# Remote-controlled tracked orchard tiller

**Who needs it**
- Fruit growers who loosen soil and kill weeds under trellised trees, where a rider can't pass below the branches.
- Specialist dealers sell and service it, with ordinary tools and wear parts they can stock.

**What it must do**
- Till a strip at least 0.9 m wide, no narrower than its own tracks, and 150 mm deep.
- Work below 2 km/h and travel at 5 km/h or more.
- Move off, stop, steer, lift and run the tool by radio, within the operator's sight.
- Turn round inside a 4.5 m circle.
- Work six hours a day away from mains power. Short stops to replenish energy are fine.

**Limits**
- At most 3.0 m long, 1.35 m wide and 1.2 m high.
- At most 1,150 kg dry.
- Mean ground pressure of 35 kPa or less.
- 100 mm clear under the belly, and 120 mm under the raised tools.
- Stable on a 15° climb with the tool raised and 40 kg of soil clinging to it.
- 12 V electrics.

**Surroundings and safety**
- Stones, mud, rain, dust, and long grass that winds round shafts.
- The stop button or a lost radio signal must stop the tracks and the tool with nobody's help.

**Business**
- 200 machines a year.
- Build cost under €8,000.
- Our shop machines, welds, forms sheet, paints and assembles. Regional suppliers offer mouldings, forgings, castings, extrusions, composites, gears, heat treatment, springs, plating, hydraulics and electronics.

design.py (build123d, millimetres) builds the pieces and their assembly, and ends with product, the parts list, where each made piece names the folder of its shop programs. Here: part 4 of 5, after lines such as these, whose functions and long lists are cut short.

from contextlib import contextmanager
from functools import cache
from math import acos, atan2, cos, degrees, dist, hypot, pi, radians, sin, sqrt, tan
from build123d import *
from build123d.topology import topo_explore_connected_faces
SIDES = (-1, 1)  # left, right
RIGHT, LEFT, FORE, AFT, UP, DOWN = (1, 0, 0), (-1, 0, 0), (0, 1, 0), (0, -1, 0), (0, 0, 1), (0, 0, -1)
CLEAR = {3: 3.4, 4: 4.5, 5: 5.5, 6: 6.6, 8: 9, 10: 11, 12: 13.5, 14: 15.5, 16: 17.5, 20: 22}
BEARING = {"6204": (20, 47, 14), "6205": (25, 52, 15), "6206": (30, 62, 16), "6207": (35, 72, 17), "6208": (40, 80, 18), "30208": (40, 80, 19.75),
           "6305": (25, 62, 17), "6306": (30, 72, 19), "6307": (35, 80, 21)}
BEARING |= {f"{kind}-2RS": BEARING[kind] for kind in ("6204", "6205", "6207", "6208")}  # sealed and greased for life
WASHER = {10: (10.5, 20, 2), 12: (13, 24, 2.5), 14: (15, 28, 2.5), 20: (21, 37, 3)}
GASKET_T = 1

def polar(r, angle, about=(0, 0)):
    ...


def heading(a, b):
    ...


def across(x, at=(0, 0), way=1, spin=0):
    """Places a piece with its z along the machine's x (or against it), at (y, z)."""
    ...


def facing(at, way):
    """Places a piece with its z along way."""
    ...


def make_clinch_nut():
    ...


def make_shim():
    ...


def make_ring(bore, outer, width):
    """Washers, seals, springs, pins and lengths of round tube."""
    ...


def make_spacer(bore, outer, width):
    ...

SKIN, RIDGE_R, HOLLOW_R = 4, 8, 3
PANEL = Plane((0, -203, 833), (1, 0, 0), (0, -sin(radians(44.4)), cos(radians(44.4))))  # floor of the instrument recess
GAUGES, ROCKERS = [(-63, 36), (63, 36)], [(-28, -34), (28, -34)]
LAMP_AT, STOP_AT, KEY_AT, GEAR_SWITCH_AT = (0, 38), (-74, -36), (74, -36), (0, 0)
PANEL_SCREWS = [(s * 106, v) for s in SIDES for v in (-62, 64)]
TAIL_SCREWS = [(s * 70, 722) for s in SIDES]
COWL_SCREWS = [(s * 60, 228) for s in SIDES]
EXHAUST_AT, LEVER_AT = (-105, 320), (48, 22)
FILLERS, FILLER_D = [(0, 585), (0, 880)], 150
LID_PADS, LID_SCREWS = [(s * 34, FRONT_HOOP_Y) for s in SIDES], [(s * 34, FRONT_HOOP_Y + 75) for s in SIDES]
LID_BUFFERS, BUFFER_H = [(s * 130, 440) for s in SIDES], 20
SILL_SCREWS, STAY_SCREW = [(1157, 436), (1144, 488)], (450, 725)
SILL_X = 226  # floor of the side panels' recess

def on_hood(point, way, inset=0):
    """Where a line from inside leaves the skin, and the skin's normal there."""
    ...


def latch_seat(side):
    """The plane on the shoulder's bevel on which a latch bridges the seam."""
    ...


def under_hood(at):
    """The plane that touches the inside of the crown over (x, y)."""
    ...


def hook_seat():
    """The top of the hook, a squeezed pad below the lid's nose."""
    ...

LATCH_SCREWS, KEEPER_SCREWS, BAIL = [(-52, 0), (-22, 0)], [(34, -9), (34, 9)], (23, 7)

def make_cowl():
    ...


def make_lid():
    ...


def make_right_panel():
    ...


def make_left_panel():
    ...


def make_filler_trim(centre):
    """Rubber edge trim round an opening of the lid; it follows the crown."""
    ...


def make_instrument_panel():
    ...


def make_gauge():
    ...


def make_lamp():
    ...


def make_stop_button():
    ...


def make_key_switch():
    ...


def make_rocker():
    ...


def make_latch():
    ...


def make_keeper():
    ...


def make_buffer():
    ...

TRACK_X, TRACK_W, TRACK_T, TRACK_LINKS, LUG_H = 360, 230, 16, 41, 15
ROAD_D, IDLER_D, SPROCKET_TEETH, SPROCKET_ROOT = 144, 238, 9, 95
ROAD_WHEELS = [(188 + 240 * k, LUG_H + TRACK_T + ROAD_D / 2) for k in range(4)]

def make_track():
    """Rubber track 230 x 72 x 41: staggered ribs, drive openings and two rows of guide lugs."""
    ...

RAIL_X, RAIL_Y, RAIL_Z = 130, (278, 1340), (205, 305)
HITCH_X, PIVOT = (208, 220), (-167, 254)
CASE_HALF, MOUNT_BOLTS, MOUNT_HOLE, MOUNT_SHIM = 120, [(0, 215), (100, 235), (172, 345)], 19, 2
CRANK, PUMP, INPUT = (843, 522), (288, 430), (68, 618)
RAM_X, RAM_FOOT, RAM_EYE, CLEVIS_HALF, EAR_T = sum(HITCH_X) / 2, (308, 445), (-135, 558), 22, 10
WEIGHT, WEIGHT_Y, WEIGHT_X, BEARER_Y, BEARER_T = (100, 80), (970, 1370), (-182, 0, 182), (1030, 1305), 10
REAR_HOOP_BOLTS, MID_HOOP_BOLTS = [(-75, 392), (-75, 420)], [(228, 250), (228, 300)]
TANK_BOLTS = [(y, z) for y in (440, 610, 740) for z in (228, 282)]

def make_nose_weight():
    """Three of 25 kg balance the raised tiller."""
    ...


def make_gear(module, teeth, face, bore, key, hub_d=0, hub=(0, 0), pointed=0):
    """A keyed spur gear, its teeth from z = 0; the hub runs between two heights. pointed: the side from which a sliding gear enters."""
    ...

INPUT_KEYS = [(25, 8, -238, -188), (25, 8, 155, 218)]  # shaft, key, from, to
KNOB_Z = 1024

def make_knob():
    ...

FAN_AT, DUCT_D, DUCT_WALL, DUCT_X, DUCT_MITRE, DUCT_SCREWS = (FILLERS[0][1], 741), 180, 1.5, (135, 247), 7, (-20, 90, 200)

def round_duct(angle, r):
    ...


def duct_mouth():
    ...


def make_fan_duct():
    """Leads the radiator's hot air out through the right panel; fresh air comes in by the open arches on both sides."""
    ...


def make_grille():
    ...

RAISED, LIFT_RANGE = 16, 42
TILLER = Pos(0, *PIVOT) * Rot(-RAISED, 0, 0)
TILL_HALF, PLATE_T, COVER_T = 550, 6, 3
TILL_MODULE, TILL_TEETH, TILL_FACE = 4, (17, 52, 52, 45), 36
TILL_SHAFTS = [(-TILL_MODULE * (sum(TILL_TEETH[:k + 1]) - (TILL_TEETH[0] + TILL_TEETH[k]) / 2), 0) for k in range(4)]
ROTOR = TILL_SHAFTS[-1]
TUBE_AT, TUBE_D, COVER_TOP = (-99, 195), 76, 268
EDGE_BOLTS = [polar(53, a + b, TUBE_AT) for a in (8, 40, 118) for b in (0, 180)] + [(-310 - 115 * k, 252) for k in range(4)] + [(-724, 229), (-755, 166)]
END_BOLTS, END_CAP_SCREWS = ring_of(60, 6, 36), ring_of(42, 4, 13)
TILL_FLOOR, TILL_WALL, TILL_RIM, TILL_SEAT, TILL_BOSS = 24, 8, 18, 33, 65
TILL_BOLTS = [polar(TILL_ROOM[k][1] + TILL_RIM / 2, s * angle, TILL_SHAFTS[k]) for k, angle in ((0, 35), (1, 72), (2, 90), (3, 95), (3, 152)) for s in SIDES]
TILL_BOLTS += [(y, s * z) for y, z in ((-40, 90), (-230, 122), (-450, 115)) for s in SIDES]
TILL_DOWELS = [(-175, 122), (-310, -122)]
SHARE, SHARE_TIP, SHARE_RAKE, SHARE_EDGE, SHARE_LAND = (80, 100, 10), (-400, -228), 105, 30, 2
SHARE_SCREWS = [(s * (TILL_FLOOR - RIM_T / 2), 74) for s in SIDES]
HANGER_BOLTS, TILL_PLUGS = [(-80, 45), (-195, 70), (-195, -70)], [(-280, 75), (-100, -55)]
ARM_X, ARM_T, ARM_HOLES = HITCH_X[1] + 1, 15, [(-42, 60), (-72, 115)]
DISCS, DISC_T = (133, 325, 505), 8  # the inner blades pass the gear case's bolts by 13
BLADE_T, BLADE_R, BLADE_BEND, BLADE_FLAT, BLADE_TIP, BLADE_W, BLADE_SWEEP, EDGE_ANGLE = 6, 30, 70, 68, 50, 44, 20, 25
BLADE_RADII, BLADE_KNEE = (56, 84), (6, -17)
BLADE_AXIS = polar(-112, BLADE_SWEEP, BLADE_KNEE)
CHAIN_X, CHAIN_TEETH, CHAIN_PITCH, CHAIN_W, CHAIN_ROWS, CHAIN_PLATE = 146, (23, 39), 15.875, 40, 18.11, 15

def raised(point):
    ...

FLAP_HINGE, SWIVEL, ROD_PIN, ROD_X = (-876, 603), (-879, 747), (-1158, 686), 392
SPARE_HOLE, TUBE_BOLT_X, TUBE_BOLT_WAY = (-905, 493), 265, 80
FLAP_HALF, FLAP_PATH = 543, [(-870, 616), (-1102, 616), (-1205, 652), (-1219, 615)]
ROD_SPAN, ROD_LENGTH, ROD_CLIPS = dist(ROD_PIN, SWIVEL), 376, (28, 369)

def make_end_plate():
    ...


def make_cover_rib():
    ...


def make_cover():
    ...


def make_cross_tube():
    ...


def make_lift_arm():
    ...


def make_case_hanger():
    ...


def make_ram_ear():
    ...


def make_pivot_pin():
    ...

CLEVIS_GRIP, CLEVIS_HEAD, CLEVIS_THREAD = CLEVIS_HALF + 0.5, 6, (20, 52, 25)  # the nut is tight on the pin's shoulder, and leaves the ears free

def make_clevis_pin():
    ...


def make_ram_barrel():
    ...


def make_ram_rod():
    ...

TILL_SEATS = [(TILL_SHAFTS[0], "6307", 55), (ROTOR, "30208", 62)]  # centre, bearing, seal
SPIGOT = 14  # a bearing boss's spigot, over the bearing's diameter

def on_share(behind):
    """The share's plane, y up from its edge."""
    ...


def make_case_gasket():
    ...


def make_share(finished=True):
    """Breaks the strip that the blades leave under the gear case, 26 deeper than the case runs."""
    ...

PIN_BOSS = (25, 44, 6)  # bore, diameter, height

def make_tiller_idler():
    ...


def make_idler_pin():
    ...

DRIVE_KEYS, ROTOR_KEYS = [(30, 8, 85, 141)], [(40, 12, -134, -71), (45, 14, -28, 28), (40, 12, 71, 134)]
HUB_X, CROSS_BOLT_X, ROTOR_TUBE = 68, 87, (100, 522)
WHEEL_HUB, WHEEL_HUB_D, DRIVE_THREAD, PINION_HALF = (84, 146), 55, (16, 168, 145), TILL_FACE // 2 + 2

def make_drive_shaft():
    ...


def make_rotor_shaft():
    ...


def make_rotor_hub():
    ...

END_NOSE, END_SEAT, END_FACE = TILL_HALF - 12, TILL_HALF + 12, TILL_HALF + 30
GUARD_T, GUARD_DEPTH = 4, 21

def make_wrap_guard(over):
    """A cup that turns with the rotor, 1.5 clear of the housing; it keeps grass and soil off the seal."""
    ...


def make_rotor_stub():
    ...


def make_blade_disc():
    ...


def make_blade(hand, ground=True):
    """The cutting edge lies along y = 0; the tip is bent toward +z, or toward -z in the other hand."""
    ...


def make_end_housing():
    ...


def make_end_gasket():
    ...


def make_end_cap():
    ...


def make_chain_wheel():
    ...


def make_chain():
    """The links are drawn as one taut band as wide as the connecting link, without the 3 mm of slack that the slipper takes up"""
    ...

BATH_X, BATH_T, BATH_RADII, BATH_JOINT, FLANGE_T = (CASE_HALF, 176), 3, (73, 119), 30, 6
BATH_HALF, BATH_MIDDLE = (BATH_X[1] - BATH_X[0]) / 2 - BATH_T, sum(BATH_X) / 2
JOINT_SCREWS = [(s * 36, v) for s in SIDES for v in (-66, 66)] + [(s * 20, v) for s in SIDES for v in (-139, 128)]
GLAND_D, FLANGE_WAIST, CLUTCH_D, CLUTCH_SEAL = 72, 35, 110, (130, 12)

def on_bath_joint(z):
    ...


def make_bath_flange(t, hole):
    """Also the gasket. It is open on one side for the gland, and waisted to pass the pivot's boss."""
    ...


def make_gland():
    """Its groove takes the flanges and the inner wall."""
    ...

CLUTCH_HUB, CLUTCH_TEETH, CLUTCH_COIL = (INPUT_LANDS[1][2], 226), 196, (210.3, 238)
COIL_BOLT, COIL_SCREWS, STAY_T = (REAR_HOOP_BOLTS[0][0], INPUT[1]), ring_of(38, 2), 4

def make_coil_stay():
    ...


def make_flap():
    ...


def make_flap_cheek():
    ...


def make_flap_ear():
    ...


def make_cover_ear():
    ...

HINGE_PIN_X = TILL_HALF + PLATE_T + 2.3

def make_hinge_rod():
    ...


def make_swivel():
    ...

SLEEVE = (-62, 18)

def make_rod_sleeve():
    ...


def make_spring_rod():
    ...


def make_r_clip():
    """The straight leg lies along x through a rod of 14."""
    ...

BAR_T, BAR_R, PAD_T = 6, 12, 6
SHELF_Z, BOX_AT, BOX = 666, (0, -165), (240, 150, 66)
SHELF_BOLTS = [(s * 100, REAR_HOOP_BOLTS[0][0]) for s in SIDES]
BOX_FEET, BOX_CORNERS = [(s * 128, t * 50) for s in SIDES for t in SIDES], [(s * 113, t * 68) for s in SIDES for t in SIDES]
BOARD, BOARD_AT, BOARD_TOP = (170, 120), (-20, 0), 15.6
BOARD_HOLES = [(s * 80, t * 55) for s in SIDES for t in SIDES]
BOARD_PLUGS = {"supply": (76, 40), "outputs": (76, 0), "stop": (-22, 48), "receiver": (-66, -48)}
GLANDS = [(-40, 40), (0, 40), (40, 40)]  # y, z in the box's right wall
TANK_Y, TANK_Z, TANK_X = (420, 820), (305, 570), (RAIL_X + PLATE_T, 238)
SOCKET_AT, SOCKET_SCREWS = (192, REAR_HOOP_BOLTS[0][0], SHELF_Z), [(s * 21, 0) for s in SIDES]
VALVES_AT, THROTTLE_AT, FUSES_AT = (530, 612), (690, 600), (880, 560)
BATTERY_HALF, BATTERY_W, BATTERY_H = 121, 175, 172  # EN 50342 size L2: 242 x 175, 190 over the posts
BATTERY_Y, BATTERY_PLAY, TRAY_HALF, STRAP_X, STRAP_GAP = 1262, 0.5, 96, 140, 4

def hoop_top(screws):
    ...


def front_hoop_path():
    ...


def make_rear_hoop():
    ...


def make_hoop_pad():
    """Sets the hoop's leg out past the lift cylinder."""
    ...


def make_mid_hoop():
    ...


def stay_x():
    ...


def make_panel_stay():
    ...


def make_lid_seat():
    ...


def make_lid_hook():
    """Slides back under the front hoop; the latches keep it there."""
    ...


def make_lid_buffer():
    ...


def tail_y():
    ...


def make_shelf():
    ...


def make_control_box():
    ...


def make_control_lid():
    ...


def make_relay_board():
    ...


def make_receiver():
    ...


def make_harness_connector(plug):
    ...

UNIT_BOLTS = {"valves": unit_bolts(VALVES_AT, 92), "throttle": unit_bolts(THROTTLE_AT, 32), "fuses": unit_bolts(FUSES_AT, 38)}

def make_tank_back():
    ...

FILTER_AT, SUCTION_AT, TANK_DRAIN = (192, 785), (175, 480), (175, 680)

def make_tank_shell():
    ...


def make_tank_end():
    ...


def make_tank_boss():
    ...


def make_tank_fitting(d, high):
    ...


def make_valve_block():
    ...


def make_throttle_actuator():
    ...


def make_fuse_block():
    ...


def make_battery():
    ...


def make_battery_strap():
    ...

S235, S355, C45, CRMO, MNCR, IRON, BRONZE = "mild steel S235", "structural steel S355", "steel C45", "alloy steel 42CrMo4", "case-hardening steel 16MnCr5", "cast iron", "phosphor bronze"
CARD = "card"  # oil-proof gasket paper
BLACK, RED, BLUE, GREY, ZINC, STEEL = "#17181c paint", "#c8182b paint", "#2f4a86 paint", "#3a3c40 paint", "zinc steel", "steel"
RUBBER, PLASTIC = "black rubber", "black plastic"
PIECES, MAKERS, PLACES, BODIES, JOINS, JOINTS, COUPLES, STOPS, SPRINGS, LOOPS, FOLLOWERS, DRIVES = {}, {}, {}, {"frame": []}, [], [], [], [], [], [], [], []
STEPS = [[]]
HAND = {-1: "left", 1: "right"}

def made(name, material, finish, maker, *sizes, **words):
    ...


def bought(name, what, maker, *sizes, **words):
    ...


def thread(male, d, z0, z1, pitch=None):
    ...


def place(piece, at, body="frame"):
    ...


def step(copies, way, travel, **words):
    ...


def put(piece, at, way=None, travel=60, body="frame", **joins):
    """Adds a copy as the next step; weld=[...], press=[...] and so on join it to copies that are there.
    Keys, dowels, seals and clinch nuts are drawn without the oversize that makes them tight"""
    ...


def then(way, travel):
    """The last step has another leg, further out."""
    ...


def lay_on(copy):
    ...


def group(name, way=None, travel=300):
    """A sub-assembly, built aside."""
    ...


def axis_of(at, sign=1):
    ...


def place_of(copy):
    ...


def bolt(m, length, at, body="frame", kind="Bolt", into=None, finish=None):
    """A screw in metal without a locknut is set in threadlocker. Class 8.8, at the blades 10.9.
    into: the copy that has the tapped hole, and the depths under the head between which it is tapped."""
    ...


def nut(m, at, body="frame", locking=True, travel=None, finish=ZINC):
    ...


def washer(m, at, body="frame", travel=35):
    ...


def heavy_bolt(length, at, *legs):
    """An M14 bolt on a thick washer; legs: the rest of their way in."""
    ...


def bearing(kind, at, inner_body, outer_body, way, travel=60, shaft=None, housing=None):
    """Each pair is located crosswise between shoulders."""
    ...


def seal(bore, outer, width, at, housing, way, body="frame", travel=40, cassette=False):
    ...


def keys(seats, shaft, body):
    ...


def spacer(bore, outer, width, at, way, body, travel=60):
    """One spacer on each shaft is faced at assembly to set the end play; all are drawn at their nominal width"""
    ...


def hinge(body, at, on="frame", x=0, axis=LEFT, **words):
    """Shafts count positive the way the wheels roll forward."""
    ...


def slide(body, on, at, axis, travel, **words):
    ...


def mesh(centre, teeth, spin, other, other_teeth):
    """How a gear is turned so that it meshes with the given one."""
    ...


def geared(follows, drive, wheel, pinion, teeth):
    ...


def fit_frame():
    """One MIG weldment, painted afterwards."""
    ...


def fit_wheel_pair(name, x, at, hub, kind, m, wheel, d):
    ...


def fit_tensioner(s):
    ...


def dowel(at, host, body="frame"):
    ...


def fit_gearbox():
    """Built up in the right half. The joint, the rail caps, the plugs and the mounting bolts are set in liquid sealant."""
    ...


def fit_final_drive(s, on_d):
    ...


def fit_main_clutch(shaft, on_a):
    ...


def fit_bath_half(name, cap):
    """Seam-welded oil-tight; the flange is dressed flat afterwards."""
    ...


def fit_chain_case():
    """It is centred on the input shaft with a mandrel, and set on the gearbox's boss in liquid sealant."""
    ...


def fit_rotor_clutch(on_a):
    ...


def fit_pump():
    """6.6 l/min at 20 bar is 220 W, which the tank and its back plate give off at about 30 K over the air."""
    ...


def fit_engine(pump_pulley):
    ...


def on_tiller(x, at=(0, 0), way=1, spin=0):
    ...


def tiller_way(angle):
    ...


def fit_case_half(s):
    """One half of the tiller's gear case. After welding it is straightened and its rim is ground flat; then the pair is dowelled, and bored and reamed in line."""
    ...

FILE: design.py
def fit_tiller_case(spin):
    names = ["tiller input", "first tiller idler", "second tiller idler", "rotor"]
    spins = [spin]
    for k in (3, 2, 1):
        spins.insert(0, mesh(TILL_SHAFTS[k], TILL_TEETH[k], spins[0], TILL_SHAFTS[k - 1], TILL_TEETH[k - 1]))
    for name, at in zip(names, TILL_SHAFTS):
        hinge(name, raised(at), "lift")
    rim, right = fit_case_half(1)
    gears, shafts = {}, {}
    for k, label, (_, kind, _) in zip((0, 3), ("Tiller input", "Rotor"), TILL_SEATS):
        body, at = names[k], lambda x, way=1, k=k: on_tiller(x, TILL_SHAFTS[k], way, spins[k])
        with group(f"{body} shaft", LEFT, 200):
            if k:
                shafts[k] = put(made("Rotor shaft", CRMO, STEEL, make_rotor_shaft), at(0), body=body)
                keys(ROTOR_KEYS[1:2], shafts[k], body)
                wheel = made("Rotor gear", MNCR, STEEL, make_gear, TILL_MODULE, TILL_TEETH[k], TILL_FACE, *ROTOR_KEYS[1][:2], 70, (-12, TILL_FACE + 12))
                gears[k] = put(wheel, at(-TILL_FACE / 2), LEFT, 180, body)
            else:
                gears[k] = shafts[k] = put(made("Tiller input shaft", MNCR, STEEL, make_drive_shaft, threads=[thread(True, *DRIVE_THREAD)]), at(0), body=body)
            for s in SIDES[not k:]:
                if k:
                    spacer(40, 52, 3, at(s * (TILL_SEAT - 3), s), (s, 0, 0), body, 160)
                bearing(kind, at(s * TILL_SEAT, s), body, "lift", (s, 0, 0), 160, shafts[k], f"{label} bearing boss-{1 + (s < 0)}")
    for k in (1, 2):
        body, at = names[k], lambda x, way=1, k=k: on_tiller(x, TILL_SHAFTS[k], way, spins[k])
        with group(body, LEFT, 100):
            gears[k] = put(made("Tiller idler", MNCR, STEEL, make_tiller_idler), at(0), body=body)
            first = bearing("6305", at(-3, -1), "lift", body, LEFT, 30, housing=gears[k])
            pin = put(made("Idler pin", CRMO, STEEL, make_idler_pin), at(0), RIGHT, 70, "lift", press=first[:1])
            bearing("6305", at(3), "lift", body, RIGHT, 50, pin, gears[k])
            for s in SIDES:
                spacer(25, 33, TILL_FLOOR - 3 - BEARING["6305"][2], at(s * TILL_FLOOR, -s), (s, 0, 0), "lift")
    bearing(TILL_SEATS[0][1], on_tiller(-TILL_SEAT, way=-1), names[0], "lift", LEFT, 30, shafts[0], "Tiller input bearing boss-2")
    for k in (1, 2, 3):
        geared(names[k], names[k - 1], gears[k], gears[k - 1], TILL_TEETH[k - 1:k + 1])
    for at in TILL_DOWELS:
        dowel(on_tiller(-12, at), rim, "lift")
    put(made("Tiller case gasket", CARD, CARD, make_case_gasket), on_tiller(-GASKET_T / 2), LEFT, 150, "lift")
    _, left = fit_case_half(-1)
    face = TILL_FLOOR + TILL_WALL
    for at in TILL_BOLTS:
        bolt(8, 75, on_tiller(-face, at, -1), "lift")
        nut(8, on_tiller(face, at), "lift")
    for s, seats in zip(SIDES, (left, right)):
        for (centre, kind, outer), boss in zip(TILL_SEATS, seats):
            in_soil = centre == ROTOR
            seal(BEARING[kind][0] * (s > 0 or in_soil), outer, 10 if in_soil else 8, on_tiller(s * (TILL_BOSS - 0.5), centre, -s), boss, (s, 0, 0), "lift", 130, in_soil)
        for centre, boss in zip(TILL_SHAFTS[1:3], seats[2:]):
            seal(0, PIN_BOSS[0], 4, on_tiller(s * (face + PIN_BOSS[2]), centre, -s), boss, (s, 0, 0), "lift")
        for at in TILL_PLUGS:
            bolt(12, 10, on_tiller(s * face, at, s), "lift")
    seat = on_tiller(0) * on_share(SHARE[2]).location
    put(made("Centre share", CRMO, BLACK, make_share), seat, tiller_way(SHARE_RAKE + 200), 100, "lift")
    for at in SHARE_SCREWS:
        bolt(10, 25, seat * Pos(*at, SHARE[2]), "lift", "Countersunk screw")
    keys(ROTOR_KEYS[::2], shafts[3], "rotor")
    return shafts[0]


def fit_chain_wheel(drive):
    keys(DRIVE_KEYS, drive, "tiller input")
    with group("chain wheel", RIGHT, 88):
        piece = bought("Chain wheel", "sprocket 10A-2, 39 teeth, with a long boss, bored 30 and keyed", make_chain_wheel, finish=STEEL, material=C45, grams=5200)
        wheel = put(piece, place_of(drive), body="tiller input")
        gland = bought("Chain case gland", "two-lip rubber shaft seal for split housings, 55 x 80 x 18", make_gland, material="rubber NBR", finish=RUBBER)
        put(gland, across(BATH_MIDDLE - FLANGE_WAIST, PIVOT), LEFT, 50)
    nut(16, on_tiller(WHEEL_HUB[1]), "tiller input", travel=24)
    return wheel


DISC_SPINS = {-1: (36, 60, 10), 1: (24, 0, 72)}  # staggered, so that the blades strike in turn


def fit_half_rotor(s, spin):
    out, at, body = (s, 0, 0), on_tiller(0, ROTOR, s, spin), "rotor"
    with group(f"{HAND[s]} half rotor", out, 90):
        tube = put(made("Rotor tube", S355, BLACK, make_ring, 58, 70, ROTOR_TUBE[1] - ROTOR_TUBE[0]), at * Pos(0, 0, ROTOR_TUBE[0]), body=body)
        hub = put(made("Rotor hub", S355, BLACK, make_rotor_hub), at, (-s, 0, 0), 60, body, weld=[tube])
        guard = made("Inner wrap guard", S355, BLACK, make_wrap_guard, BEARING[TILL_SEATS[1][1]][1] + SPIGOT + 8)
        put(guard, on_tiller(s * (HUB_X + GUARD_T), ROTOR, -s), (-s, 0, 0), 30, body, weld=[hub])
        stub = put(made("Rotor stub", S355, BLACK, make_rotor_stub), at, out, 60, body, weld=[tube])
        for x, turn in zip(DISCS, DISC_SPINS[s]):
            put(made("Blade disc", S355, BLACK, make_blade_disc), on_tiller(s * x - DISC_T / 2, ROTOR, 1, turn), out, 480, body, weld=[tube])
        put(made("Outer wrap guard", S355, BLACK, make_wrap_guard, 80), at * Pos(0, 0, TILL_HALF - 3 - GUARD_DEPTH), out, 70, body, weld=[stub])
        for x, turn in zip(DISCS, DISC_SPINS[s]):
            for k in range(4):
                bent = -s if x == DISCS[-1] else SIDES[k % 2]
                face, angle = s * x + bent * DISC_T / 2, turn + 90 * k
                blade = made(f"{HAND[bent].title()} blade", CRMO, BLACK, make_blade, -bent)
                put(blade, on_tiller(face, ROTOR, -1, angle) * Rot(0, 0, -BLADE_SWEEP) * Pos(-BLADE_AXIS[0], -BLADE_AXIS[1]), tiller_way(angle), 80, body)
                for r in BLADE_RADII:
                    bolt(10, 30, on_tiller(face + bent * BLADE_T, polar(r, angle, ROTOR), bent), body)
                    nut(10, on_tiller(face - bent * DISC_T, polar(r, angle, ROTOR), -bent), body)
    bolt(10, 85, at * facing((0, 35, CROSS_BOLT_X), FORE), body)
    nut(10, at * facing((0, -35, CROSS_BOLT_X), AFT), body)
    return stub


def spring_pin(d, length, at, body, host):
    piece = bought(f"Spring pin {d}x{length}", f"slotted spring pin ISO 8752 {d} x {length}", make_ring, d - 1.6, d, length, finish=ZINC, material="spring steel")
    return put(piece, at * Pos(0, 0, -length / 2), axis_of(at), length, body, press=[host])


def fit_flap():
    """Level, each buffer pushes with 139 N against 60 N of the long spring and 79 N of weight. The springs keep sleeve and collar on their shoulders."""
    body = hinge("flap", FLAP_HINGE, "lift", range=[-10, 26], holds_by="load")
    with group("flap", (0, *polar(1, 200)), 150):
        flap = put(made("Flap", S235, BLACK, make_flap), Pos(), body=body)
        put(made("Hinge tube", S235, BLACK, make_ring, 12.4, 20, 2 * FLAP_HALF + 1), across(-FLAP_HALF - 0.5, FLAP_HINGE), DOWN, 30, body, weld=[flap])
        for s in SIDES:
            put(made("Flap cheek", S235, BLACK, make_flap_cheek), across(s * (FLAP_HALF - COVER_T / 2) - COVER_T / 2), (s, 0, 0), 30, body, weld=[flap])
            for x in (-22 - PLATE_T, 22):
                put(made("Flap ear", S235, BLACK, make_flap_ear), across(s * ROD_X + x), UP, 30, body, weld=[flap])
    rod = put(made("Hinge rod", S235, ZINC, make_hinge_rod), across(0, FLAP_HINGE), LEFT, 1140, "lift")
    for s in SIDES:
        spring_pin(4, 20, Pos(s * HINGE_PIN_X, *FLAP_HINGE), "lift", rod)
        along = (0, *polar(1, heading(ROD_PIN, SWIVEL)))
        foot = facing((s * ROD_X, *ROD_PIN), along)
        on_rod = lambda z, foot=foot: foot * Pos(0, 0, z)
        stem = hinge(f"{HAND[s]} spring rod", ROD_PIN, body, s * ROD_X, range=[-1, 1.5])
        block_ = slide(f"{HAND[s]} swivel", stem, [s * ROD_X, *SWIVEL], along, [-67, 25])
        LOOPS.append({"between": [block_, "lift"], "at": [s * ROD_X, *SWIVEL], "axis": RIGHT})
        swivel = put(made("Swivel", C45, BLACK, make_swivel), across(s * ROD_X, SWIVEL, 1, heading(ROD_PIN, SWIVEL)), (s, 0, 0), 60, block_)
        sleeve = put(made("Rod sleeve", C45, GREY, make_rod_sleeve), on_rod(ROD_SPAN), axis_of(foot, -1), 50, block_, press=[swivel])
        put(made("Spring collar", C45, BLACK, make_spacer, 18, 26, 5), on_rod(ROD_SPAN + 13), along, 20, block_, press=[sleeve])
        clip = bought("R-clip", "spring cotter clip DIN 11024, 3.6 mm", make_r_clip, finish="brass", material="spring steel", flexible=True)
        seats = (ROD_CLIPS[0] + 4.3, ROD_SPAN + SLEEVE[0], ROD_SPAN + SLEEVE[1], ROD_CLIPS[1] - 4.3)
        with group(stem, axis_of(foot, -1), 170):
            bar = put(made("Spring rod", S355, ZINC, make_spring_rod), foot, body=stem)
            put(made("Rod eye", S235, ZINC, make_ring, 12.4, 22, 43.4), across(s * ROD_X - 21.7, ROD_PIN), axis_of(foot, -1), 20, stem, weld=[bar])
            put(clip, on_rod(ROD_CLIPS[0]), LEFT, 40, stem, snap=[bar])
            washer(14, on_rod(seats[0] - 2.5), stem, 360)
            long = put(made("Flap spring", "spring steel", GREY, make_ring, 20, 26, round(seats[1] - seats[0], 1)), on_rod(seats[0]), along, 360, stem)
        bolt(12, 75, across(s * (ROD_X + 22 + PLATE_T), ROD_PIN, s), body, finish=BLACK)
        nut(12, across(s * (ROD_X - 22 - PLATE_T), ROD_PIN, -s), body)
        short = put(made("Buffer spring", "spring steel", GREY, make_ring, 21.6, 26, round(seats[3] - seats[2], 1)), on_rod(seats[2]), along, 90, stem)
        washer(14, on_rod(seats[3]), stem, 30)
        put(clip, on_rod(ROD_CLIPS[1]), LEFT, 40, stem, snap=[bar])
        ends = [list(on_rod(z).position) for z in seats]
        SPRINGS.extend([{"copy": long, "from": [stem, ends[0]], "to": [block_, ends[1]]}, {"copy": short, "from": [stem, ends[3]], "to": [block_, ends[2]]}])


def fit_tiller():
    body, spin = hinge("lift", PIVOT, axis=RIGHT, range=[0, LIFT_RANGE]), 90
    tube = put(made("Cross tube", S355, BLACK, make_cross_tube), on_tiller(1 - TILL_HALF, TUBE_AT, 1, TUBE_BOLT_WAY), body=body)
    arms = [put(made("Lift arm", S355, BLACK, make_lift_arm), on_tiller(x), tiller_way(270), 50, body, weld=[tube]) for x in (-ARM_X - ARM_T, ARM_X)]
    for x in (-TILL_BOSS - 10, TILL_BOSS):
        put(made("Case hanger", S355, BLACK, make_case_hanger), on_tiller(x), tiller_way(270), 50, body, weld=[tube])
    for x in (RAM_X - CLEVIS_HALF, RAM_X + CLEVIS_HALF - EAR_T):
        put(made("Cylinder ear", S355, BLACK, make_ram_ear), on_tiller(x), tiller_way(66), 50, body, weld=[tube])
    cover = put(made("Tiller cover", S235, BLACK, make_cover), TILLER, tiller_way(153), 60, body, weld=[tube])
    for s in SIDES:
        put(made("Cover rib", S235, BLACK, make_cover_rib), on_tiller(s * (TILL_HALF - PLATE_T / 2) - PLATE_T / 2), (s, 0, 0), 30, body, weld=[tube, cover])
        for x in (-14 - PLATE_T, 14):
            put(made("Cover ear", S235, BLACK, make_cover_ear), on_tiller(s * ROD_X + x), tiller_way(135), 30, body, weld=[cover])
    for s, arm in zip(SIDES, arms):
        put(made("Lift bush", BRONZE, "bronze", make_spacer, 25.1, 32.06, ARM_T), on_tiller(s * ARM_X, way=s), (s, 0, 0), 30, body, press=[arm])
        bolt(10, 16, on_tiller(s * TUBE_BOLT_X, TUBE_AT, 1, TUBE_BOLT_WAY) * facing((TUBE_D / 2, 0, 0), RIGHT), body)
    with group("rotor and gear case", tiller_way(270), 450):
        wheel = fit_chain_wheel(fit_tiller_case(spin))
        stubs = {s: fit_half_rotor(s, spin) for s in SIDES}
    for s in SIDES:
        out = (s, 0, 0)
        for at in HANGER_BOLTS:
            bolt(12, 30, on_tiller(s * (TILL_BOSS + 10), at, s), body)
        put(made("End plate", S235, BLACK, make_end_plate), on_tiller(s * (TILL_HALF + PLATE_T / 2) - PLATE_T / 2), out, 50, body)
        for at in EDGE_BOLTS:
            bolt(10, 25, on_tiller(s * (TILL_HALF + PLATE_T), at, s), body)
            behind_rotor = ROTOR[0] - 150 < at[0] < ROTOR[0] - 100
            nut(10, on_tiller(s * (TILL_HALF - PLATE_T), at, -s), body, travel=15 if behind_rotor else 120)
            if behind_rotor:
                then(tiller_way(270), 550)
        seat = on_tiller(0, ROTOR, s, heading((0, 0), END_BOLTS[0]))
        with group(f"{HAND[s]} end bearing", out, 50):
            housing = put(made("End bearing housing", IRON, BLACK, make_end_housing), seat, body=body)
            seal(45, 62, 12, seat * Pos(0, 0, END_NOSE + 1), housing, (-s, 0, 0), body, cassette=True)
            bearing("6207-2RS", seat * Pos(0, 0, END_SEAT), "rotor", body, out, 30, stubs[s], housing)
        for at in END_BOLTS:
            bolt(10, 30, on_tiller(s * (TILL_HALF + PLATE_T + 8), (ROTOR[0] + at[0], at[1]), s), body)
            nut(10, on_tiller(s * TILL_HALF, (ROTOR[0] + at[0], at[1]), -s), body, locking=False, travel=16)
        put(made("End bearing gasket", CARD, CARD, make_end_gasket), seat * Pos(0, 0, END_FACE), out, 20, body)
        put(made("End bearing cap", S355, GREY, make_end_cap), seat * Pos(0, 0, END_FACE + GASKET_T), out, 20, body)
        for at in END_CAP_SCREWS:
            bolt(5, 16, seat * Pos(*at, END_FACE + GASKET_T + 7), body)
    fit_flap()
    return wheel


def clevis_pin(at, body):
    put(made("Clevis pin", CRMO, ZINC, make_clevis_pin, threads=[thread(True, *CLEVIS_THREAD)]), across(RAM_X, at, -1), RIGHT, 88, body)
    washer(20, across(RAM_X - CLEVIS_GRIP, at, -1), body)
    nut(20, across(RAM_X - CLEVIS_GRIP - WASHER[20][2], at, -1), body)


def fit_hitch(wheel, sprocket):
    for s in SIDES:
        put(made("Pivot pin", CRMO, ZINC, make_pivot_pin, threads=[thread(True, 20, HITCH_X[0] - 22, HITCH_X[0] + 3)]), across(0, PIVOT, s), (s, 0, 0), 60)
        bolt(8, 16, facing((s * (HITCH_X[0] - 11), PIVOT[0], PIVOT[1] - 26), DOWN), kind="Set screw")
    clevis_pin(RAM_EYE, "lift")
    chain = place(bought("Chain", "duplex roller chain 10A-2, 86 links", make_chain, finish="blackened steel", grams=2800), across(CHAIN_X))
    lay_on(chain)
    COUPLES.insert(0, {"follows": "tiller input", "drive": "rotor clutch", "between": [wheel, sprocket], "belt": chain})
    away = axis_of(on_bath_joint(0), -1)
    with group("chain cap", away, 130):
        for at in fit_bath_half("Chain cap", True)[1]:
            bolt(10, 12, at)
        put(made("Chain case gasket", CARD, CARD, make_bath_flange, GASKET_T, CLEAR[6]), on_bath_joint(-GASKET_T / 2), axis_of(on_bath_joint(0)), 20)
    for at in JOINT_SCREWS:
        bolt(6, 14, on_bath_joint(-GASKET_T / 2 - FLANGE_T) * facing((*at, 0), DOWN), kind="Cap screw")


def fit_lift_cylinder():
    along, seat = (0, *polar(1, heading(RAM_FOOT, RAM_EYE))), across(RAM_X, RAM_FOOT, 1, heading(RAM_FOOT, RAM_EYE))
    barrel = hinge("lift barrel", RAM_FOOT, x=RAM_X, range=[-9.5, 0])
    rod = slide("lift rod", barrel, [RAM_X, *RAM_EYE], along, [0, 200])
    what = "hydraulic cylinder 50/28 x 200, 160 bar, with load-holding valve"
    unit = [place(bought("Lift cylinder", what, make_ram_barrel, finish=BLACK, grams=3900), seat, barrel), place(bought("Lift cylinder rod", what, make_ram_rod, finish="chrome", grams=2200), seat, rod)]
    step(unit, along, 70)
    then(RIGHT, 450)
    LOOPS.append({"between": [rod, "lift"], "at": [RAM_X, *RAM_EYE], "axis": RIGHT})
    STOPS.extend({"joint": rod, "at": at, "between": unit[::-1]} for at in (0, 200))
    clevis_pin(RAM_FOOT, "frame")
    DRIVES.append({"joint": "lift", "by": unit, "rated": 3000, "peak": 3700, "speed": 14, "brake": True})


def fit_rear_hoop(coil):
    face = CLUTCH_COIL[1]
    with group("rear hoop", AFT, 200):
        hoop = put(made("Rear hoop", S235, BLACK, make_rear_hoop), Pos(0, COIL_BOLT[0], 0))
        for s in SIDES:
            put(made("Rear hoop pad", S235, BLACK, make_hoop_pad), across(min(s * HITCH_X[1], s * (face - BAR_T))), DOWN, 30, weld=[hoop])
    for s in SIDES:
        for at in REAR_HOOP_BOLTS:
            bolt(8, 30, across(s * face, at, s))
    put(made("Coil stay", S235, BLACK, make_coil_stay), across(face, INPUT), RIGHT, 30)
    for at in COIL_SCREWS:
        bolt(6, 12, across(face, INPUT) * Pos(*at, STAY_T), kind="Button screw", into=(coil, STAY_T, STAY_T + 10))
    bolt(8, 25, across(face + STAY_T, COIL_BOLT))
    nut(8, across(face - BAR_T, COIL_BOLT, -1))


def fit_fan_duct():
    seat = across(0, FAN_AT)
    with group("fan duct", RIGHT, 60):
        duct = put(made("Fan duct", S235, BLACK, make_fan_duct), seat)
        grille = put(made("Fan grille", S235, BLACK, make_grille), seat * duct_mouth(), RIGHT, 20, weld=[duct])
        strip = bought("Duct seal", "self-adhesive sponge rubber strip 8 x 12", make_ring, DUCT_D - 18, DUCT_D - 2, 12, material="foam", finish=RUBBER)
        put(strip, seat * duct_mouth() * Pos(0, 0, 2), RIGHT, 20, glue=[grille])
    for angle in DUCT_SCREWS:
        bolt(5, 8, seat * round_duct(angle, DUCT_D / 2), kind="Button screw", into=("Radiator-1", 1.7, 10))


def fit_nose_weights():
    for x in WEIGHT_X:
        put(made("Nose weight", S235, BLACK, make_nose_weight), facing((x, WEIGHT_Y[1], RAIL_Z[0] + WEIGHT[1] / 2), AFT), FORE, 420)
        for y in BEARER_Y:
            bolt(12, 30, facing((x, y, RAIL_Z[0] - BEARER_T), DOWN))


def fit_services():
    with group("mid hoop", UP, 700):
        hoop = put(made("Mid hoop", S235, BLACK, make_mid_hoop), Pos(0, MID_HOOP_BOLTS[0][0], 0))
        stays = [put(made("Panel stay", S235, BLACK, make_panel_stay), Pos(0, 0, STAY_SCREW[1]) * Rot(0, 90 - 90 * s, 0), (s, 0, 0), weld=[hoop]) for s in SIDES]
        put(made("Lid seat", S235, BLACK, make_lid_seat), Pos(0, LID_BUFFERS[0][1], 0), UP, weld=stays)
    for s in SIDES:
        for at in MID_HOOP_BOLTS:
            bolt(8, 16, across(s * (RAIL_X + BAR_T), at, s))
            then(UP, 385 - at[1])
    for at in TANK_BOLTS:  # the bulge behind the wall isn't drawn
        piece = bought("Rivet nut M8", "flush-head steel rivet nut M8, 11 x 16", make_ring, 8, 11, 12, finish=ZINC, grams=6, threads=[thread(False, 8, 0, 12)])
        put(piece, across(RAIL_X, at, -1), RIGHT, 20, crimp=["Right rail-1"])
    with group("oil tank", RIGHT, 150):
        back = put(made("Oil tank back", S235, BLACK, make_tank_back), across(RAIL_X))
        shell = put(made("Oil tank shell", S235, BLACK, make_tank_shell), Pos(), RIGHT, weld=[back])
        for y, way in ((TANK_Y[0], AFT), (TANK_Y[1] + 2, FORE)):
            put(made("Oil tank end", S235, BLACK, make_tank_end), facing((0, y, 0), AFT), way, weld=[back, shell])
        ports = (Pos(*FILTER_AT, TANK_Z[1]), *(facing((*at, TANK_Z[0]), DOWN) for at in (SUCTION_AT, TANK_DRAIN)))
        for at in ports:
            put(made("Oil tank boss", S355, BLACK, make_tank_boss, threads=[thread(False, 20, 12, -3, 1.5)]), at, axis_of(at), 20, weld=[shell])
        fittings = [("Return filter", "return filter with filler, breather and dipstick", (62, 105)), ("Suction union", "suction union with strainer", (26, 34)), ("Drain plug", "magnetic drain plug", (20, 18))]
        for at, (name, what, sizes) in zip(ports, fittings):
            put(bought(name, what, make_tank_fitting, *sizes, finish=ZINC, grams=6 * sizes[1], threads=[thread(True, 20, 0, -13, 1.5)]), at * Pos(0, 0, 12), axis_of(at), 20)
        face = TANK_X[0]
        put(bought("Valve block", "solenoid valve block, five coils 12 V 22 W: unloads at 20 bar, feeds the clutches through soft-start orifices, lifts at up to 100 bar and lowers at 20", make_valve_block, finish="aluminium", grams=3200), across(face, VALVES_AT), RIGHT)
        body, what = slide("throttle", "frame", [face + 22, THROTTLE_AT[0], THROTTLE_AT[1] + 16], FORE, [0, 20]), "linear throttle actuator 12 V 12 W, 20 mm"
        unit = [place(bought("Throttle actuator", what, make_throttle_actuator, finish=PLASTIC, grams=210), across(face, THROTTLE_AT)),
                place(bought("Throttle rod", what, make_ring, 0, 10, 54, finish="chrome", grams=30), facing((face + 22, THROTTLE_AT[0] - 20, THROTTLE_AT[1] + 16), FORE), body)]
        step(unit, RIGHT, 60)
        DRIVES.append({"joint": body, "by": unit, "rated": 60, "peak": 100, "speed": 15})
        # The push-pull cable's sheath is fast at both ends, and only its core slides; it is drawn as one cord
        COUPLES.append({"follows": "governor", "drive": body, "ratio": -1, "cable": True})
        put(bought("Fuse block", "battery isolator 250 A with charge regulator and fuses 30 A, sealed to IP67", make_fuse_block, finish=PLASTIC, grams=480), across(face, FUSES_AT), RIGHT)
        for name, pair in UNIT_BOLTS.items():
            for at in pair:
                bolt(6, 50 if name == "valves" else 12, across(face + (40 if name == "valves" else 5), at), kind="Cap screw")
    then(UP, 700)
    for at in TANK_BOLTS:
        bolt(8, 20, across(TANK_X[0], at))
    fit_fan_duct()
    deck = RAIL_Z[1] + 4
    put(bought("Battery", "lead-acid starter battery 12 V 60 Ah", make_battery, finish=PLASTIC, grams=15000), Pos(0, BATTERY_Y, deck), UP, 600)
    for s in SIDES:
        put(made("Battery post", S235, BLACK, make_ring, 9, 14, BATTERY_H + STRAP_GAP), Pos(s * STRAP_X, BATTERY_Y, deck), UP)
    under = deck + BATTERY_H + STRAP_GAP
    with group("battery strap", UP, 60):
        strap = put(made("Battery strap", S235, BLACK, make_battery_strap), Pos(0, BATTERY_Y, under))
        for s in SIDES:
            pad = bought("Battery pad", "self-adhesive rubber pad 30 x 5", make_ring, 0, 30, 5, material="rubber EPDM", finish=RUBBER)
            put(pad, facing((s * 95, BATTERY_Y, under), DOWN), DOWN, 10, glue=[strap])
    for s in SIDES:
        bolt(8, 200, Pos(s * STRAP_X, BATTERY_Y, under + 8))
        nut(8, facing((s * STRAP_X, BATTERY_Y, RAIL_Z[1]), DOWN))
    with group("control shelf", AFT, 100):
        shelf = put(made("Control shelf", S235, BLACK, make_shelf), Pos())
        for x, z in TAIL_SCREWS:
            put(bought("Clinch nut M6", "CLINCH M6", make_clinch_nut, finish=ZINC), facing((x, tail_y() + 3, z), FORE), FORE, 10, press=[shelf])
    for at in SHELF_BOLTS:
        bolt(6, 10, Pos(*at, SHELF_Z + 3))
    with group("control box", UP, 100):
        seat, what = Pos(*BOX_AT, SHELF_Z + 3), "enclosure IP65, 240 x 150 x 70, with three cable glands"
        box = put(bought("Control box", what, make_control_box, material="ABS", finish="light grey plastic"), seat)
        put(made("Relay board", "FR4", "green", make_relay_board), seat * Pos(*BOARD_AT, 11), UP, 70)
        for x, y in BOARD_HOLES:
            bolt(3, 8, seat * Pos(BOARD_AT[0] + x, y, 12.6), kind="Button screw", into=(box, 1.6, 9.6))
        put(bought("Receiver", "radio receiver 2.4 GHz, 12 channels, serial, 5 V 0.3 W", make_receiver, material="ABS", finish=PLASTIC, grams=25), seat * Pos(92, 0, 3), UP, 80, glue=[box])
        put(bought("Control box lid", "enclosure lid with foamed gasket, 240 x 150", make_control_lid, material="ABS", finish="light grey plastic"), seat * Pos(0, 0, BOX[2]), UP, 20)
        for at in BOX_CORNERS:
            bolt(4, 12, seat * Pos(*at, BOX[2] + 4), kind="Button screw", into=(box, 4, 16))
    for at in BOX_FEET:
        bolt(5, 16, seat * Pos(*at, 3))
        nut(5, seat * facing((*at, -3), DOWN))
    what, seat = "sealed bayonet connector, keyed, 16 ways, 25 A a pin", Pos(*SOCKET_AT)
    step([place(bought(f"Harness {half}", what, make_harness_connector, half == "plug", material="PA6", finish=PLASTIC, grams=45), seat) for half in ("socket", "plug")], UP, 30)
    for at in SOCKET_SCREWS:
        bolt(4, 12, seat * Pos(*at, 5), kind="Button screw")


def hood_pads(seats):
    """Each seat is on the steel, its z pointing at the skin."""
    for at, steel in seats:
        put(bought("Hood pad", "self-adhesive sponge rubber washer 18 x 6.6 x 6", make_ring, 6.6, 18, PAD_T, material="foam", finish=RUBBER), at, axis_of(at), 10, glue=[steel])


def hood_screw(seat, finish):
    put(bought("Hood washer", "rubber washer 12 x 6.2 x 2", make_ring, 6.2, 12, 2, material="rubber EPDM", finish=RUBBER), seat, axis_of(seat), 10)
    bolt(6, 20, seat * Pos(0, 0, 2), kind="Button screw", finish=finish)


def hood_screws(seats, finish=None):
    for at, _ in seats:
        way = Vector(axis_of(at))
        point, normal = on_hood(at.position, way)
        hood_screw(facing(point + way * (6 * tan(radians(normal.get_angle(way))) - 0.6), way), finish)


def fit_latch_half(piece, screws, side, in_place=False):
    """A latch is hooked into its keeper and screwed on with the hood in place; its nuts come up from under the cowl's edge."""
    seat = latch_seat(side).location
    put(piece, seat * Pos(0, 0, 0.1), tuple(latch_seat(side).x_dir), 5)
    then(axis_of(seat), 20)
    if in_place:
        STEPS[-1][-1]["turn"] = {"at": list((seat * Pos(BAIL[0], 0, BAIL[1] + 0.1)).position), "axis": list(latch_seat(side).y_dir), "angle": 20}
    for at in screws:
        bolt(4, 12, seat * Pos(*at, 2.1), kind="Button screw")
        under, _ = on_hood((seat * Pos(*at, -30)).position, axis_of(seat), SKIN)
        nut(4, facing(under - Vector(axis_of(seat)) * 0.08, axis_of(seat, -1)))
        if in_place:
            then(DOWN, 250)


def fit_hood():
    paint = "#c8182b plastic"
    for s in SIDES:
        seats = [(across(s * front_hoop_path()[0][0], at, s), "Front hoop-1") for at in SILL_SCREWS] + [(across(s * stay_x(), STAY_SCREW, s), f"Panel stay-{1 + (s > 0)}")]
        hood_pads(seats)
        panel = put(made(f"{HAND[s].title()} side panel", "ASA", paint, make_left_panel if s < 0 else make_right_panel), Pos(), (s, 0, 0.3), 300)
        hood_screws(seats[-1:], RED)
        for at in SILL_SCREWS:
            hood_screw(across(s * SILL_X, at, s), RED)
        point, normal = on_hood((0, 1262, 535), (s, 0, 0))
        put(bought("Corner buffer", "self-adhesive rubber buffer 136 x 64 x 12", make_buffer, material="rubber EPDM", finish=RUBBER), Plane(point, normal.cross(Vector(UP)), normal).location, tuple(normal), 30, glue=[panel])
    top = [(Pos(*at, hoop_top(COWL_SCREWS)), "Mid hoop-1") for at in COWL_SCREWS]
    tail = [(facing((x, tail_y(), z), AFT), "Control shelf-1") for x, z in TAIL_SCREWS]
    front = [(Pos(*at, hoop_top(LID_PADS)), "Front hoop-1") for at in LID_PADS]
    hood_pads(top + tail + front)
    with group("lid", FORE, 40):
        hook = put(made("Lid hook", S235, BLACK, make_lid_hook), Pos())
        seats = [(hook_seat().location * Pos(x, 0), hook) for x, _ in LID_SCREWS]
        hood_pads(seats)
        lid = put(made("Engine lid", "ASA", paint, make_lid), Pos(), UP, 150)
        for name, centre in zip(("Water", "Fuel"), FILLERS):
            trim = place(bought(f"{name} filler trim", "rubber edge trim for 4 mm sheet", make_filler_trim, centre, material="rubber EPDM", finish=RUBBER), Pos(*centre))
            lay_on(trim)
            JOINS.append([trim, lid, "glue"])
        for s in SIDES:
            fit_latch_half(bought("Latch keeper", "keeper of a draw latch, stainless", make_keeper, finish="stainless steel", grams=12), KEEPER_SCREWS, s)
        hood_screws(seats, RED)
        for at in LID_BUFFERS:
            seat = under_hood(at).location
            buffer = bought("Lid buffer", "conical rubber buffer 20 x 20 with an M6 nut", make_lid_buffer, material="rubber NR", finish=RUBBER, threads=[thread(False, 6, 0, -8)])
            put(buffer, seat, axis_of(seat, -1), 30)
            bolt(6, 10, seat * Pos(0, 0, SKIN + 0.1), kind="Button screw")
    then(UP, 200)
    with group("cowl", (0, 0.07, 1), 14):
        put(made("Cowl", "ASA", paint, make_cowl), Pos())
        seat, out = PANEL.location, tuple(PANEL.z_dir)
        panel = put(made("Instrument panel", S235, RED, make_instrument_panel), seat, out, 30)
        for at in PANEL_SCREWS:
            bolt(6, 16, seat * Pos(*at, 2))
            nut(6, seat * Pos(*at, -SKIN) * Rot(180, 0, 0))
        controls = [("Temperature gauge", "coolant temperature gauge 52 mm, 12 V 1 W", make_gauge, PLASTIC, GAUGES[0], 52), ("Oil gauge", "oil pressure gauge 52 mm, 12 V 1 W", make_gauge, PLASTIC, GAUGES[1], 52),
                    ("Charge lamp", "indicator lamp 22 mm, 12 V 0.3 W", make_lamp, "red plastic", LAMP_AT, 22), ("Stop button", "latching emergency stop button 22 mm, two break contacts of 10 A", make_stop_button, "red plastic", STOP_AT, 22),
                    ("Key switch", "starter key switch 22 mm, 30 A", make_key_switch, "chrome", KEY_AT, 22),
                    ("Gear switch", "latching push button 22 mm, reset by a twist, two break contacts", make_stop_button, PLASTIC, GEAR_SWITCH_AT, 22)]
        for name, kind, maker, finish, at, d in controls:
            put(bought(name, kind, maker, finish=finish, grams=2 * d, threads=[thread(True, d, 0, -16, 1.5)]), seat * Pos(*at, 2), out, 60)
            put(bought(f"Panel nut M{d}", f"panel ring nut M{d} x 1.5", make_ring, d, d + 7, 7, material="PA6", finish=PLASTIC, threads=[thread(False, d, 0, 7, 1.5)]), seat * Pos(*at, -7), axis_of(seat, -1), 52)
        for at in ROCKERS:
            put(bought("Rocker switch", "rocker switch 21 x 37, 12 V 20 A", make_rocker, material="PA6", finish=PLASTIC, grams=25), seat * Pos(*at, 2), out, 40, snap=[panel])
    then((-3, -4, 12), 2)
    then(UP, 420)
    hood_screws(top)
    hood_screws(tail, RED)
    for s in SIDES:
        fit_latch_half(bought("Latch", "over-centre draw latch, stainless", make_latch, finish="stainless steel", grams=70), LATCH_SCREWS, s, True)
    put(bought("Ball knob", "ball knob DIN 319, 40 mm, M10", make_knob, material="bakelite", finish="#d4404c plastic", threads=[thread(False, 10, -12, 6)]), Pos(*LEVER_AT, KNOB_Z), UP, 30, "lever")


SHIM_WAY = 295

def fit_machine():
    hubs = fit_frame()
    for s in SIDES:
        for k, at in enumerate(ROAD_WHEELS):
            fit_wheel_pair(f"{HAND[s]} road wheel {k + 1}", s * TRACK_X, at, hubs[s, k], "6204-2RS", 16, "Road wheel", ROAD_D)
    with group("gearbox", UP, 600):
        shaft, on_a, on_d = fit_gearbox()
        keys(INPUT_KEYS[1:], shaft, "input shaft")
        fit_chain_case()
    # The gearbox floats in its oversize holes until both steering clutches have centred it; then it is shimmed and its bolts are tightened.
    for s in SIDES:
        for at in MOUNT_BOLTS:
            heavy_bolt(35, across(s * RAIL_X, at, s), *[((0, 1, -1), 130)] * (at == MOUNT_BOLTS[0]))
            shim = bought("Shim", "slotted alignment shims 35 x 30, a pack of about 2", make_shim, material="stainless steel 304", finish="stainless steel")
            put(shim, across(min(s * CASE_HALF, s * (CASE_HALF + MOUNT_SHIM)), at, 1, SHIM_WAY + 90), (0, *polar(1, SHIM_WAY)), 200)
        fit_final_drive(s, on_d)
    fit_main_clutch(shaft, on_a)
    fit_engine(fit_pump())
    fit_lift_cylinder()
    coil, sprocket = fit_rotor_clutch(on_a)
    fit_rear_hoop(coil)
    with group("tiller", axis_of(on_bath_joint(0), -1), 60):
        wheel = fit_tiller()
    then(AFT, 400)
    fit_hitch(wheel, sprocket)
    fit_services()
    fit_nose_weights()
    for s in SIDES:
        fit_tensioner(s)
        track = place(bought("Rubber track", "rubber track 230 x 72 x 41, steel-corded", make_track, material="rubber NR", finish="#35363a rubber", grams=42000), across(s * TRACK_X))
        lay_on(track)
        for body in [f"{HAND[s]} idler"] + [f"{HAND[s]} road wheel {k + 1}" for k in range(len(ROAD_WHEELS))]:
            wheel = next(copy for copy in BODIES[body] if copy.rpartition("-")[0].endswith(" wheel"))
            COUPLES.append({"follows": body, "drive": f"{HAND[s]} track", "between": [wheel, f"Sprocket-{1 + (s > 0)}"], "belt": track})


def fit_all():
    fit_machine()
    fit_hood()


def sizes_of(name):
    """The sizes with which a piece's function is called."""
    if not MAKERS:
        fit_machine()
    return MAKERS[name][1]


def copies(name):
    maker, sizes = MAKERS[name]
    piece = maker(*sizes)
    return [at * piece for at in PLACES[name]]


def run(d, *points, finish=RUBBER):
    """A cable or hose through points (x, y, z) of the frame, or (body, x, y, z)."""
    spots = [Vector(p[-3:]) for p in points]
    ways = [(spots[min(k + 1, len(spots) - 1)] - spots[max(k - 1, 0)]).normalized() for k in range(len(spots))]
    return {"d": d, "finish": finish, "through": [[p[0] if len(p) > 3 else "frame", list(at), list(way)] for p, at, way in zip(points, spots, ways)]}


def from_board(gland, dy=0, dz=0):
    """From a terminal of the relay board out through a gland."""
    y, z = BOX_AT[1] + GLANDS[gland][0] + dy, SHELF_Z + 3 + GLANDS[gland][1] + dz
    return (56, y, SHELF_Z + BOARD_TOP), (75, y, z - 4), (105, y, z), (125, y, z), (145, y, z)


def on_plug(name, high=BOARD_TOP):
    return BOARD_AT[0] + BOARD_PLUGS[name][0], BOX_AT[1] + BOARD_PLUGS[name][1], SHELF_Z + high


def on_socket(angle, r=14.5, high=16):
    return *polar(r, angle, SOCKET_AT), SOCKET_AT[2] + high


def behind_panel(at, depth):
    return tuple(PANEL.from_local_coords((*at, -depth)))


def jumper(a, b, depths):
    middle = ((a[0] + b[0]) / 2, (a[1] + b[1]) / 2)
    return run(3, behind_panel(a, depths[0]), behind_panel(a, 58), behind_panel(middle, 72), behind_panel(b, 58), behind_panel(b, depths[1]))


def ram_port(along, out):
    way = heading(RAM_FOOT, RAM_EYE)
    return "lift barrel", RAM_X, *polar(out, way - 90, polar(along, way, RAM_FOOT))


# Rails. Every thin cable is sleeved and carries its own return.
#   12 V, 300 A: battery - isolator - starter, back through the engine block (25 mm2).
#   14 V, 25 A: flywheel alternator - regulator in the fuse block - battery.
#   12 V, 30 A fuse: fuse block - key switch - starter solenoid, gauges, charge lamp and relay board J1; back by the block's earth lead.
#   12 V run rail, 15 A fuse: run relay K1 picks up only while the key is at START, and then holds itself through the stop button (J2),
#     the controller's enable and a separate watchdog chip. The controller reads the rail and the button, and opens K2 to K10 if K1 sticks.
#     Each branch has its own fuse: main clutch, left and right steering, lift and lower valves (1.8 A, fused 3), rotor clutch (4 A, fused 5),
#     throttle actuator out and in (1 A, fused 2), and fuel solenoid with the rockers (3 A, fused 5). The stop button's second contact breaks
#     the fuel solenoid's feed. The two rockers bridge the lift and lower relays. When the rail drops, the fuel is cut, the steering and rotor
#     clutches open, springs put the brakes on and the lift stays where it is. The main clutch is closed by its spring.
#   Gear switch: relay K10 feeds the steering, lift and rotor branches (9.4 A) and, by its second pole, the rockers. One contact of the switch
#     breaks K10's coil, the other the coils of K3 to K7, which work those branches. After a reset the controller closes K10 and takes orders
#     again only at a fresh order by radio, with the levers in neutral. It reads both contacts of the switch, and while they are open it holds
#     the main clutch open by K2, so that the gears can be shifted.
#   All leads to the instrument panel pass the connector on the rear hoop; their loop lets the cowl be lifted off before it is unplugged.
#   5 V, 0.1 A: regulator on the board - controller and receiver. The engine's temperature and oil senders reach their gauges directly.
CABLES = [
    run(10, (92, 1204, 499), (96, 1195, 545), (160, 1080, 565), (160, 910, 560), finish="red rubber"),
    run(10, (150, 910, 538), (150, 1000, 530), (110, 1069, 512), (50, 1069, 510), finish="red rubber"),
    run(10, (-92, 1204, 499), (-90, 1195, 550), (-70, 1110, 580), (-70, 1048, 580)),
    run(6, (126, 990, 600), (150, 970, 592), (152, 910, 585)),
    run(6, (-92, 1204, 499), (-84, 1190, 535), (-20, 1160, 535), (120, 1140, 530), (172, 1050, 540), (170, 910, 545)),
    run(7, *from_board(2), (165, -122, 700), on_socket(230, 34), on_socket(230)),
    run(8, on_plug("stop"), on_plug("stop", 36), (-10, -140, 718), (70, -200, 714), *from_board(0)[2:], (180, -185, 700), on_socket(270, 50), on_socket(270)),
    run(3, on_plug("outputs"), on_plug("outputs", 30), (80, -195, 712), *from_board(0, 5.4)[2:], (172, -182, 700), on_socket(250, 50), on_socket(250)),
    run(5, on_socket(90), on_socket(90, 40), (190, 20, 712), (180, 110, 716), (156, 260, 692), (156, 400, 655), (158, 520, 645), (158, 640, 645), (156, 780, 660), (150, 960, 650),
        (128, 1060, 570), (90, 1078, 525), (50, 1078, 520)),
    run(7, on_socket(115), on_socket(115, 40), (180, 20, 712), (172, 100, 714), (150, 190, 700), (146, 260, 678), (146, 400, 650), (140, 520, 645), (140, 640, 645), (144, 790, 648), (144, 826, 604), (146, 850, 580)),
    run(5, on_socket(70), on_socket(70, 40), (198, 20, 712), (180, 130, 704), (110, 190, 690), (100, 260, 670), (118, 380, 600), (95, 440, 560)),
    run(5, on_socket(50), on_socket(50, 40), (208, 20, 716), (185, 140, 712), (90, 190, 700), (0, 270, 680), (0, 380, 640), (0, 430, 617)),
    run(6, *from_board(1, 0, 3.3), (160, -130, 732), (152, -60, 738), (152, 100, 736), (168, 260, 688), (165, 380, 640), (165, 428, 630)),
    run(4, *from_board(1, -3, -2.5), (176, -130, 726), (170, -60, 738), (200, 10, 734), (224, 55, 704), (224, 68, 672)),
    run(4, *from_board(1, 3, -2.5), (166, -130, 736), (159, -60, 738), (160, 100, 736), (180, 260, 690), (186, 420, 650), (186, 520, 640), (186, 630, 640), (160, 684, 654), (157, 690, 630)),
    run(4, on_socket(30), on_socket(35, 34), (216, 20, 716), (200, 130, 716), (188, 260, 686), (150, 380, 620), (95, 440, 590)),
    # the cowl's loom with its service loop, and its branches
    run(12, on_socket(0, 0, 62), on_socket(0, 0, 90), (160, 30, 800), (90, 130, 810), (-10, 130, 810), (-50, 30, 800), (-10, -70, 775), (74, -140, 756), behind_panel(KEY_AT, 58), behind_panel(KEY_AT, 38)),
    jumper(KEY_AT, (GAUGES[1][0] - 12, GAUGES[1][1]), (38, 48)),
    jumper((GAUGES[1][0] - 12, GAUGES[1][1]), LAMP_AT, (48, 36)),
    jumper(LAMP_AT, (GAUGES[0][0] + 12, GAUGES[0][1]), (36, 48)),
    *(jumper(KEY_AT, (x + s * 12, y), (38, 48)) for s, (x, y) in zip(SIDES, GAUGES)),
    *(jumper(KEY_AT, (x, y - 10), (38, 26)) for x, y in ROCKERS),
    jumper(KEY_AT, STOP_AT, (38, 38)),
    run(3, behind_panel(KEY_AT, 38), behind_panel(KEY_AT, 50), behind_panel((37, -18), 58), behind_panel(GEAR_SWITCH_AT, 50), behind_panel(GEAR_SWITCH_AT, 38)),
    run(3, (92, -175, 688), (84, -178, 716), (40, -200, 724), (-66, -213, 712), on_plug("receiver", 32), on_plug("receiver")),
    # push-pull cable from the throttle actuator to the governor
    run(5, ("throttle", 158, 724, 616), (153, 770, 616), (150, 900, 625), (150, 1090, 615), (115, 1135, 600), (72, 1115, 592), ("governor", 70, 1073, 592)),
    # oil: suction, pressure, return, the lift cylinder's two ends, both steering clutches and the main clutch
    run(22, (*SUCTION_AT, 259), (177, 450, 220), (180, 395, 255), (140, 382, 355), (-20, 385, 385), (-80, 372, 420), (-80, 328, 430)),
    run(14, (-40, 288, 430), (50, 288, 450), (140, 340, 560), (152, 390, 598), (152, 428, 600)),
    run(14, (165, 632, 595), (190, 655, 602), (200, 710, 620), (192, 754, 630)),
    run(12, (150, 470, 640), (175, 450, 690), (215, 380, 640), ram_port(60, 130), ram_port(60, 44)),
    run(12, (165, 500, 640), (200, 470, 692), (232, 380, 650), (205, 250, 640), ram_port(130, 120), ram_port(130, 44)),
    run(10, (145, 428, 590), (142, 380, 560), (140, 270, 420), (180, 190, 345), (190, 109, 325)),
    run(10, (158, 428, 590), (152, 392, 578), (125, 362, 480), (40, 290, 335), (-100, 252, 340), (-150, 246, 335), (-185, 190, 330), (-190, 109, 325)),
    run(8, (145, 428, 620), (110, 330, 640), (0, 240, 640), (-100, 190, 630), (-142, 150, 620), (-142, 99, 618)),
]

if __name__ == "__main__":
    fit_all()
    assembly = Compound(children=[
        *copies("Cross member"),  # Cross member
        *copies("Hitch plate"),  # Hitch plate
        *copies("Gearbox sill"),  # Gearbox sill
        *copies("Cylinder foot"),  # Cylinder foot
        *copies("Pivot boss"),  # Pivot boss
        *copies("Gearbox mount"),  # Gearbox mount
        *copies("Left rail"),  # Left rail
        *copies("Right rail"),  # Right rail
        *copies("Engine bed"),  # Engine bed
        *copies("Jack plate"),  # Jack plate
        *copies("Weight bearer"),  # Weight bearer
        *copies("Belt guide post"),  # Belt guide post
        *copies("Pump bracket"),  # Pump bracket
        *copies("Front bar"),  # Front bar
        *copies("Front hoop"),  # Front hoop
        *copies("Battery tray"),  # Battery tray
        *copies("Battery stop"),  # Battery stop
        *copies("Beam cheek"),  # Beam cheek
        *copies("Track beam"),  # Track beam
        *copies("Road wheel hub"),  # Road wheel hub
        *copies("Bearing 6204-2RS inner ring"),  # Bearing 6204-2RS inner ring
        *copies("Bearing 6204-2RS outer ring"),  # Bearing 6204-2RS outer ring
        *copies("Road wheel axle"),  # Road wheel axle
        *copies("Road wheel"),  # Road wheel
        *copies("Black locknut M16"),  # Black locknut M16
        *copies("Gearbox right half"),  # Gearbox right half
        *copies("Bearing 6306 inner ring"),  # Bearing 6306 inner ring
        *copies("Bearing 6306 outer ring"),  # Bearing 6306 outer ring
        *copies("Bearing 6205 inner ring"),  # Bearing 6205 inner ring
        *copies("Bearing 6205 outer ring"),  # Bearing 6205 outer ring
        *copies("Bearing 6206 inner ring"),  # Bearing 6206 inner ring
        *copies("Bearing 6206 outer ring"),  # Bearing 6206 outer ring
        *copies("Bearing 6208 inner ring"),  # Bearing 6208 inner ring
        *copies("Bearing 6208 outer ring"),  # Bearing 6208 outer ring
        *copies("Countershaft"),  # Countershaft
        *copies("Key 8x7x90"),  # Key 8x7x90
        *copies("Key 8x7x20"),  # Key 8x7x20
        *copies("Third wheel"),  # Third wheel
        *copies("Spacer 25x5"),  # Spacer 25x5
        *copies("Layshaft"),  # Layshaft
        *copies("Key 10x8x45"),  # Key 10x8x45
        *copies("Middle wheel"),  # Middle wheel
        *copies("Spacer 30x5"),  # Spacer 30x5
        *copies("Output shaft"),  # Output shaft
        *copies("Key 14x9x90"),  # Key 14x9x90
        *copies("Final wheel"),  # Final wheel
        *copies("Spacer 45x23"),  # Spacer 45x23
        *copies("Input shaft"),  # Input shaft
        *copies("Circlip 36"),  # Circlip 36
        *copies("Shift rail"),  # Shift rail
        *copies("Low fork"),  # Low fork
        *copies("Spring pin 4x20"),  # Spring pin 4x20
        *copies("Low slider"),  # Low slider
        *copies("High fork"),  # High fork
        *copies("High slider"),  # High slider
        *copies("Third pinion"),  # Third pinion
        *copies("Second wheel"),  # Second wheel
        *copies("First wheel"),  # First wheel
        *copies("Reverse wheel"),  # Reverse wheel
        *copies("Dowel 8x30"),  # Dowel 8x30
        *copies("Gearbox left half"),  # Gearbox left half
        *copies("Reverse pin"),  # Reverse pin
        *copies("Needle cage"),  # Needle cage
        *copies("Reverse idler"),  # Reverse idler
        *copies("Thrust washer"),  # Thrust washer
        *copies("Washer M12"),  # Washer M12
        *copies("Locknut M12"),  # Locknut M12
        *copies("Cap screw M8x35"),  # Cap screw M8x35
        *copies("Shaft seal 30x47"),  # Shaft seal 30x47
        *copies("Shaft seal 40x62"),  # Shaft seal 40x62
        *copies("Rail cap"),  # Rail cap
        *copies("Cap screw M5x55"),  # Cap screw M5x55
        *copies("Bolt M16x16"),  # Bolt M16x16
        *copies("Set screw M10x10"),  # Set screw M10x10
        *copies("Interlock pin"),  # Interlock pin
        *copies("Detent ball"),  # Detent ball
        *copies("Detent spring"),  # Detent spring
        *copies("Tower base"),  # Tower base
        *copies("Tower tube"),  # Tower tube
        *copies("Tower cap"),  # Tower cap
        *copies("Lever bearing inner ring"),  # Lever bearing inner ring
        *copies("Lever bearing outer ring"),  # Lever bearing outer ring
        *copies("Gear lever"),  # Gear lever
        *copies("Circlip 15"),  # Circlip 15
        *copies("Bolt M8x16"),  # Bolt M8x16
        *copies("Breather"),  # Breather
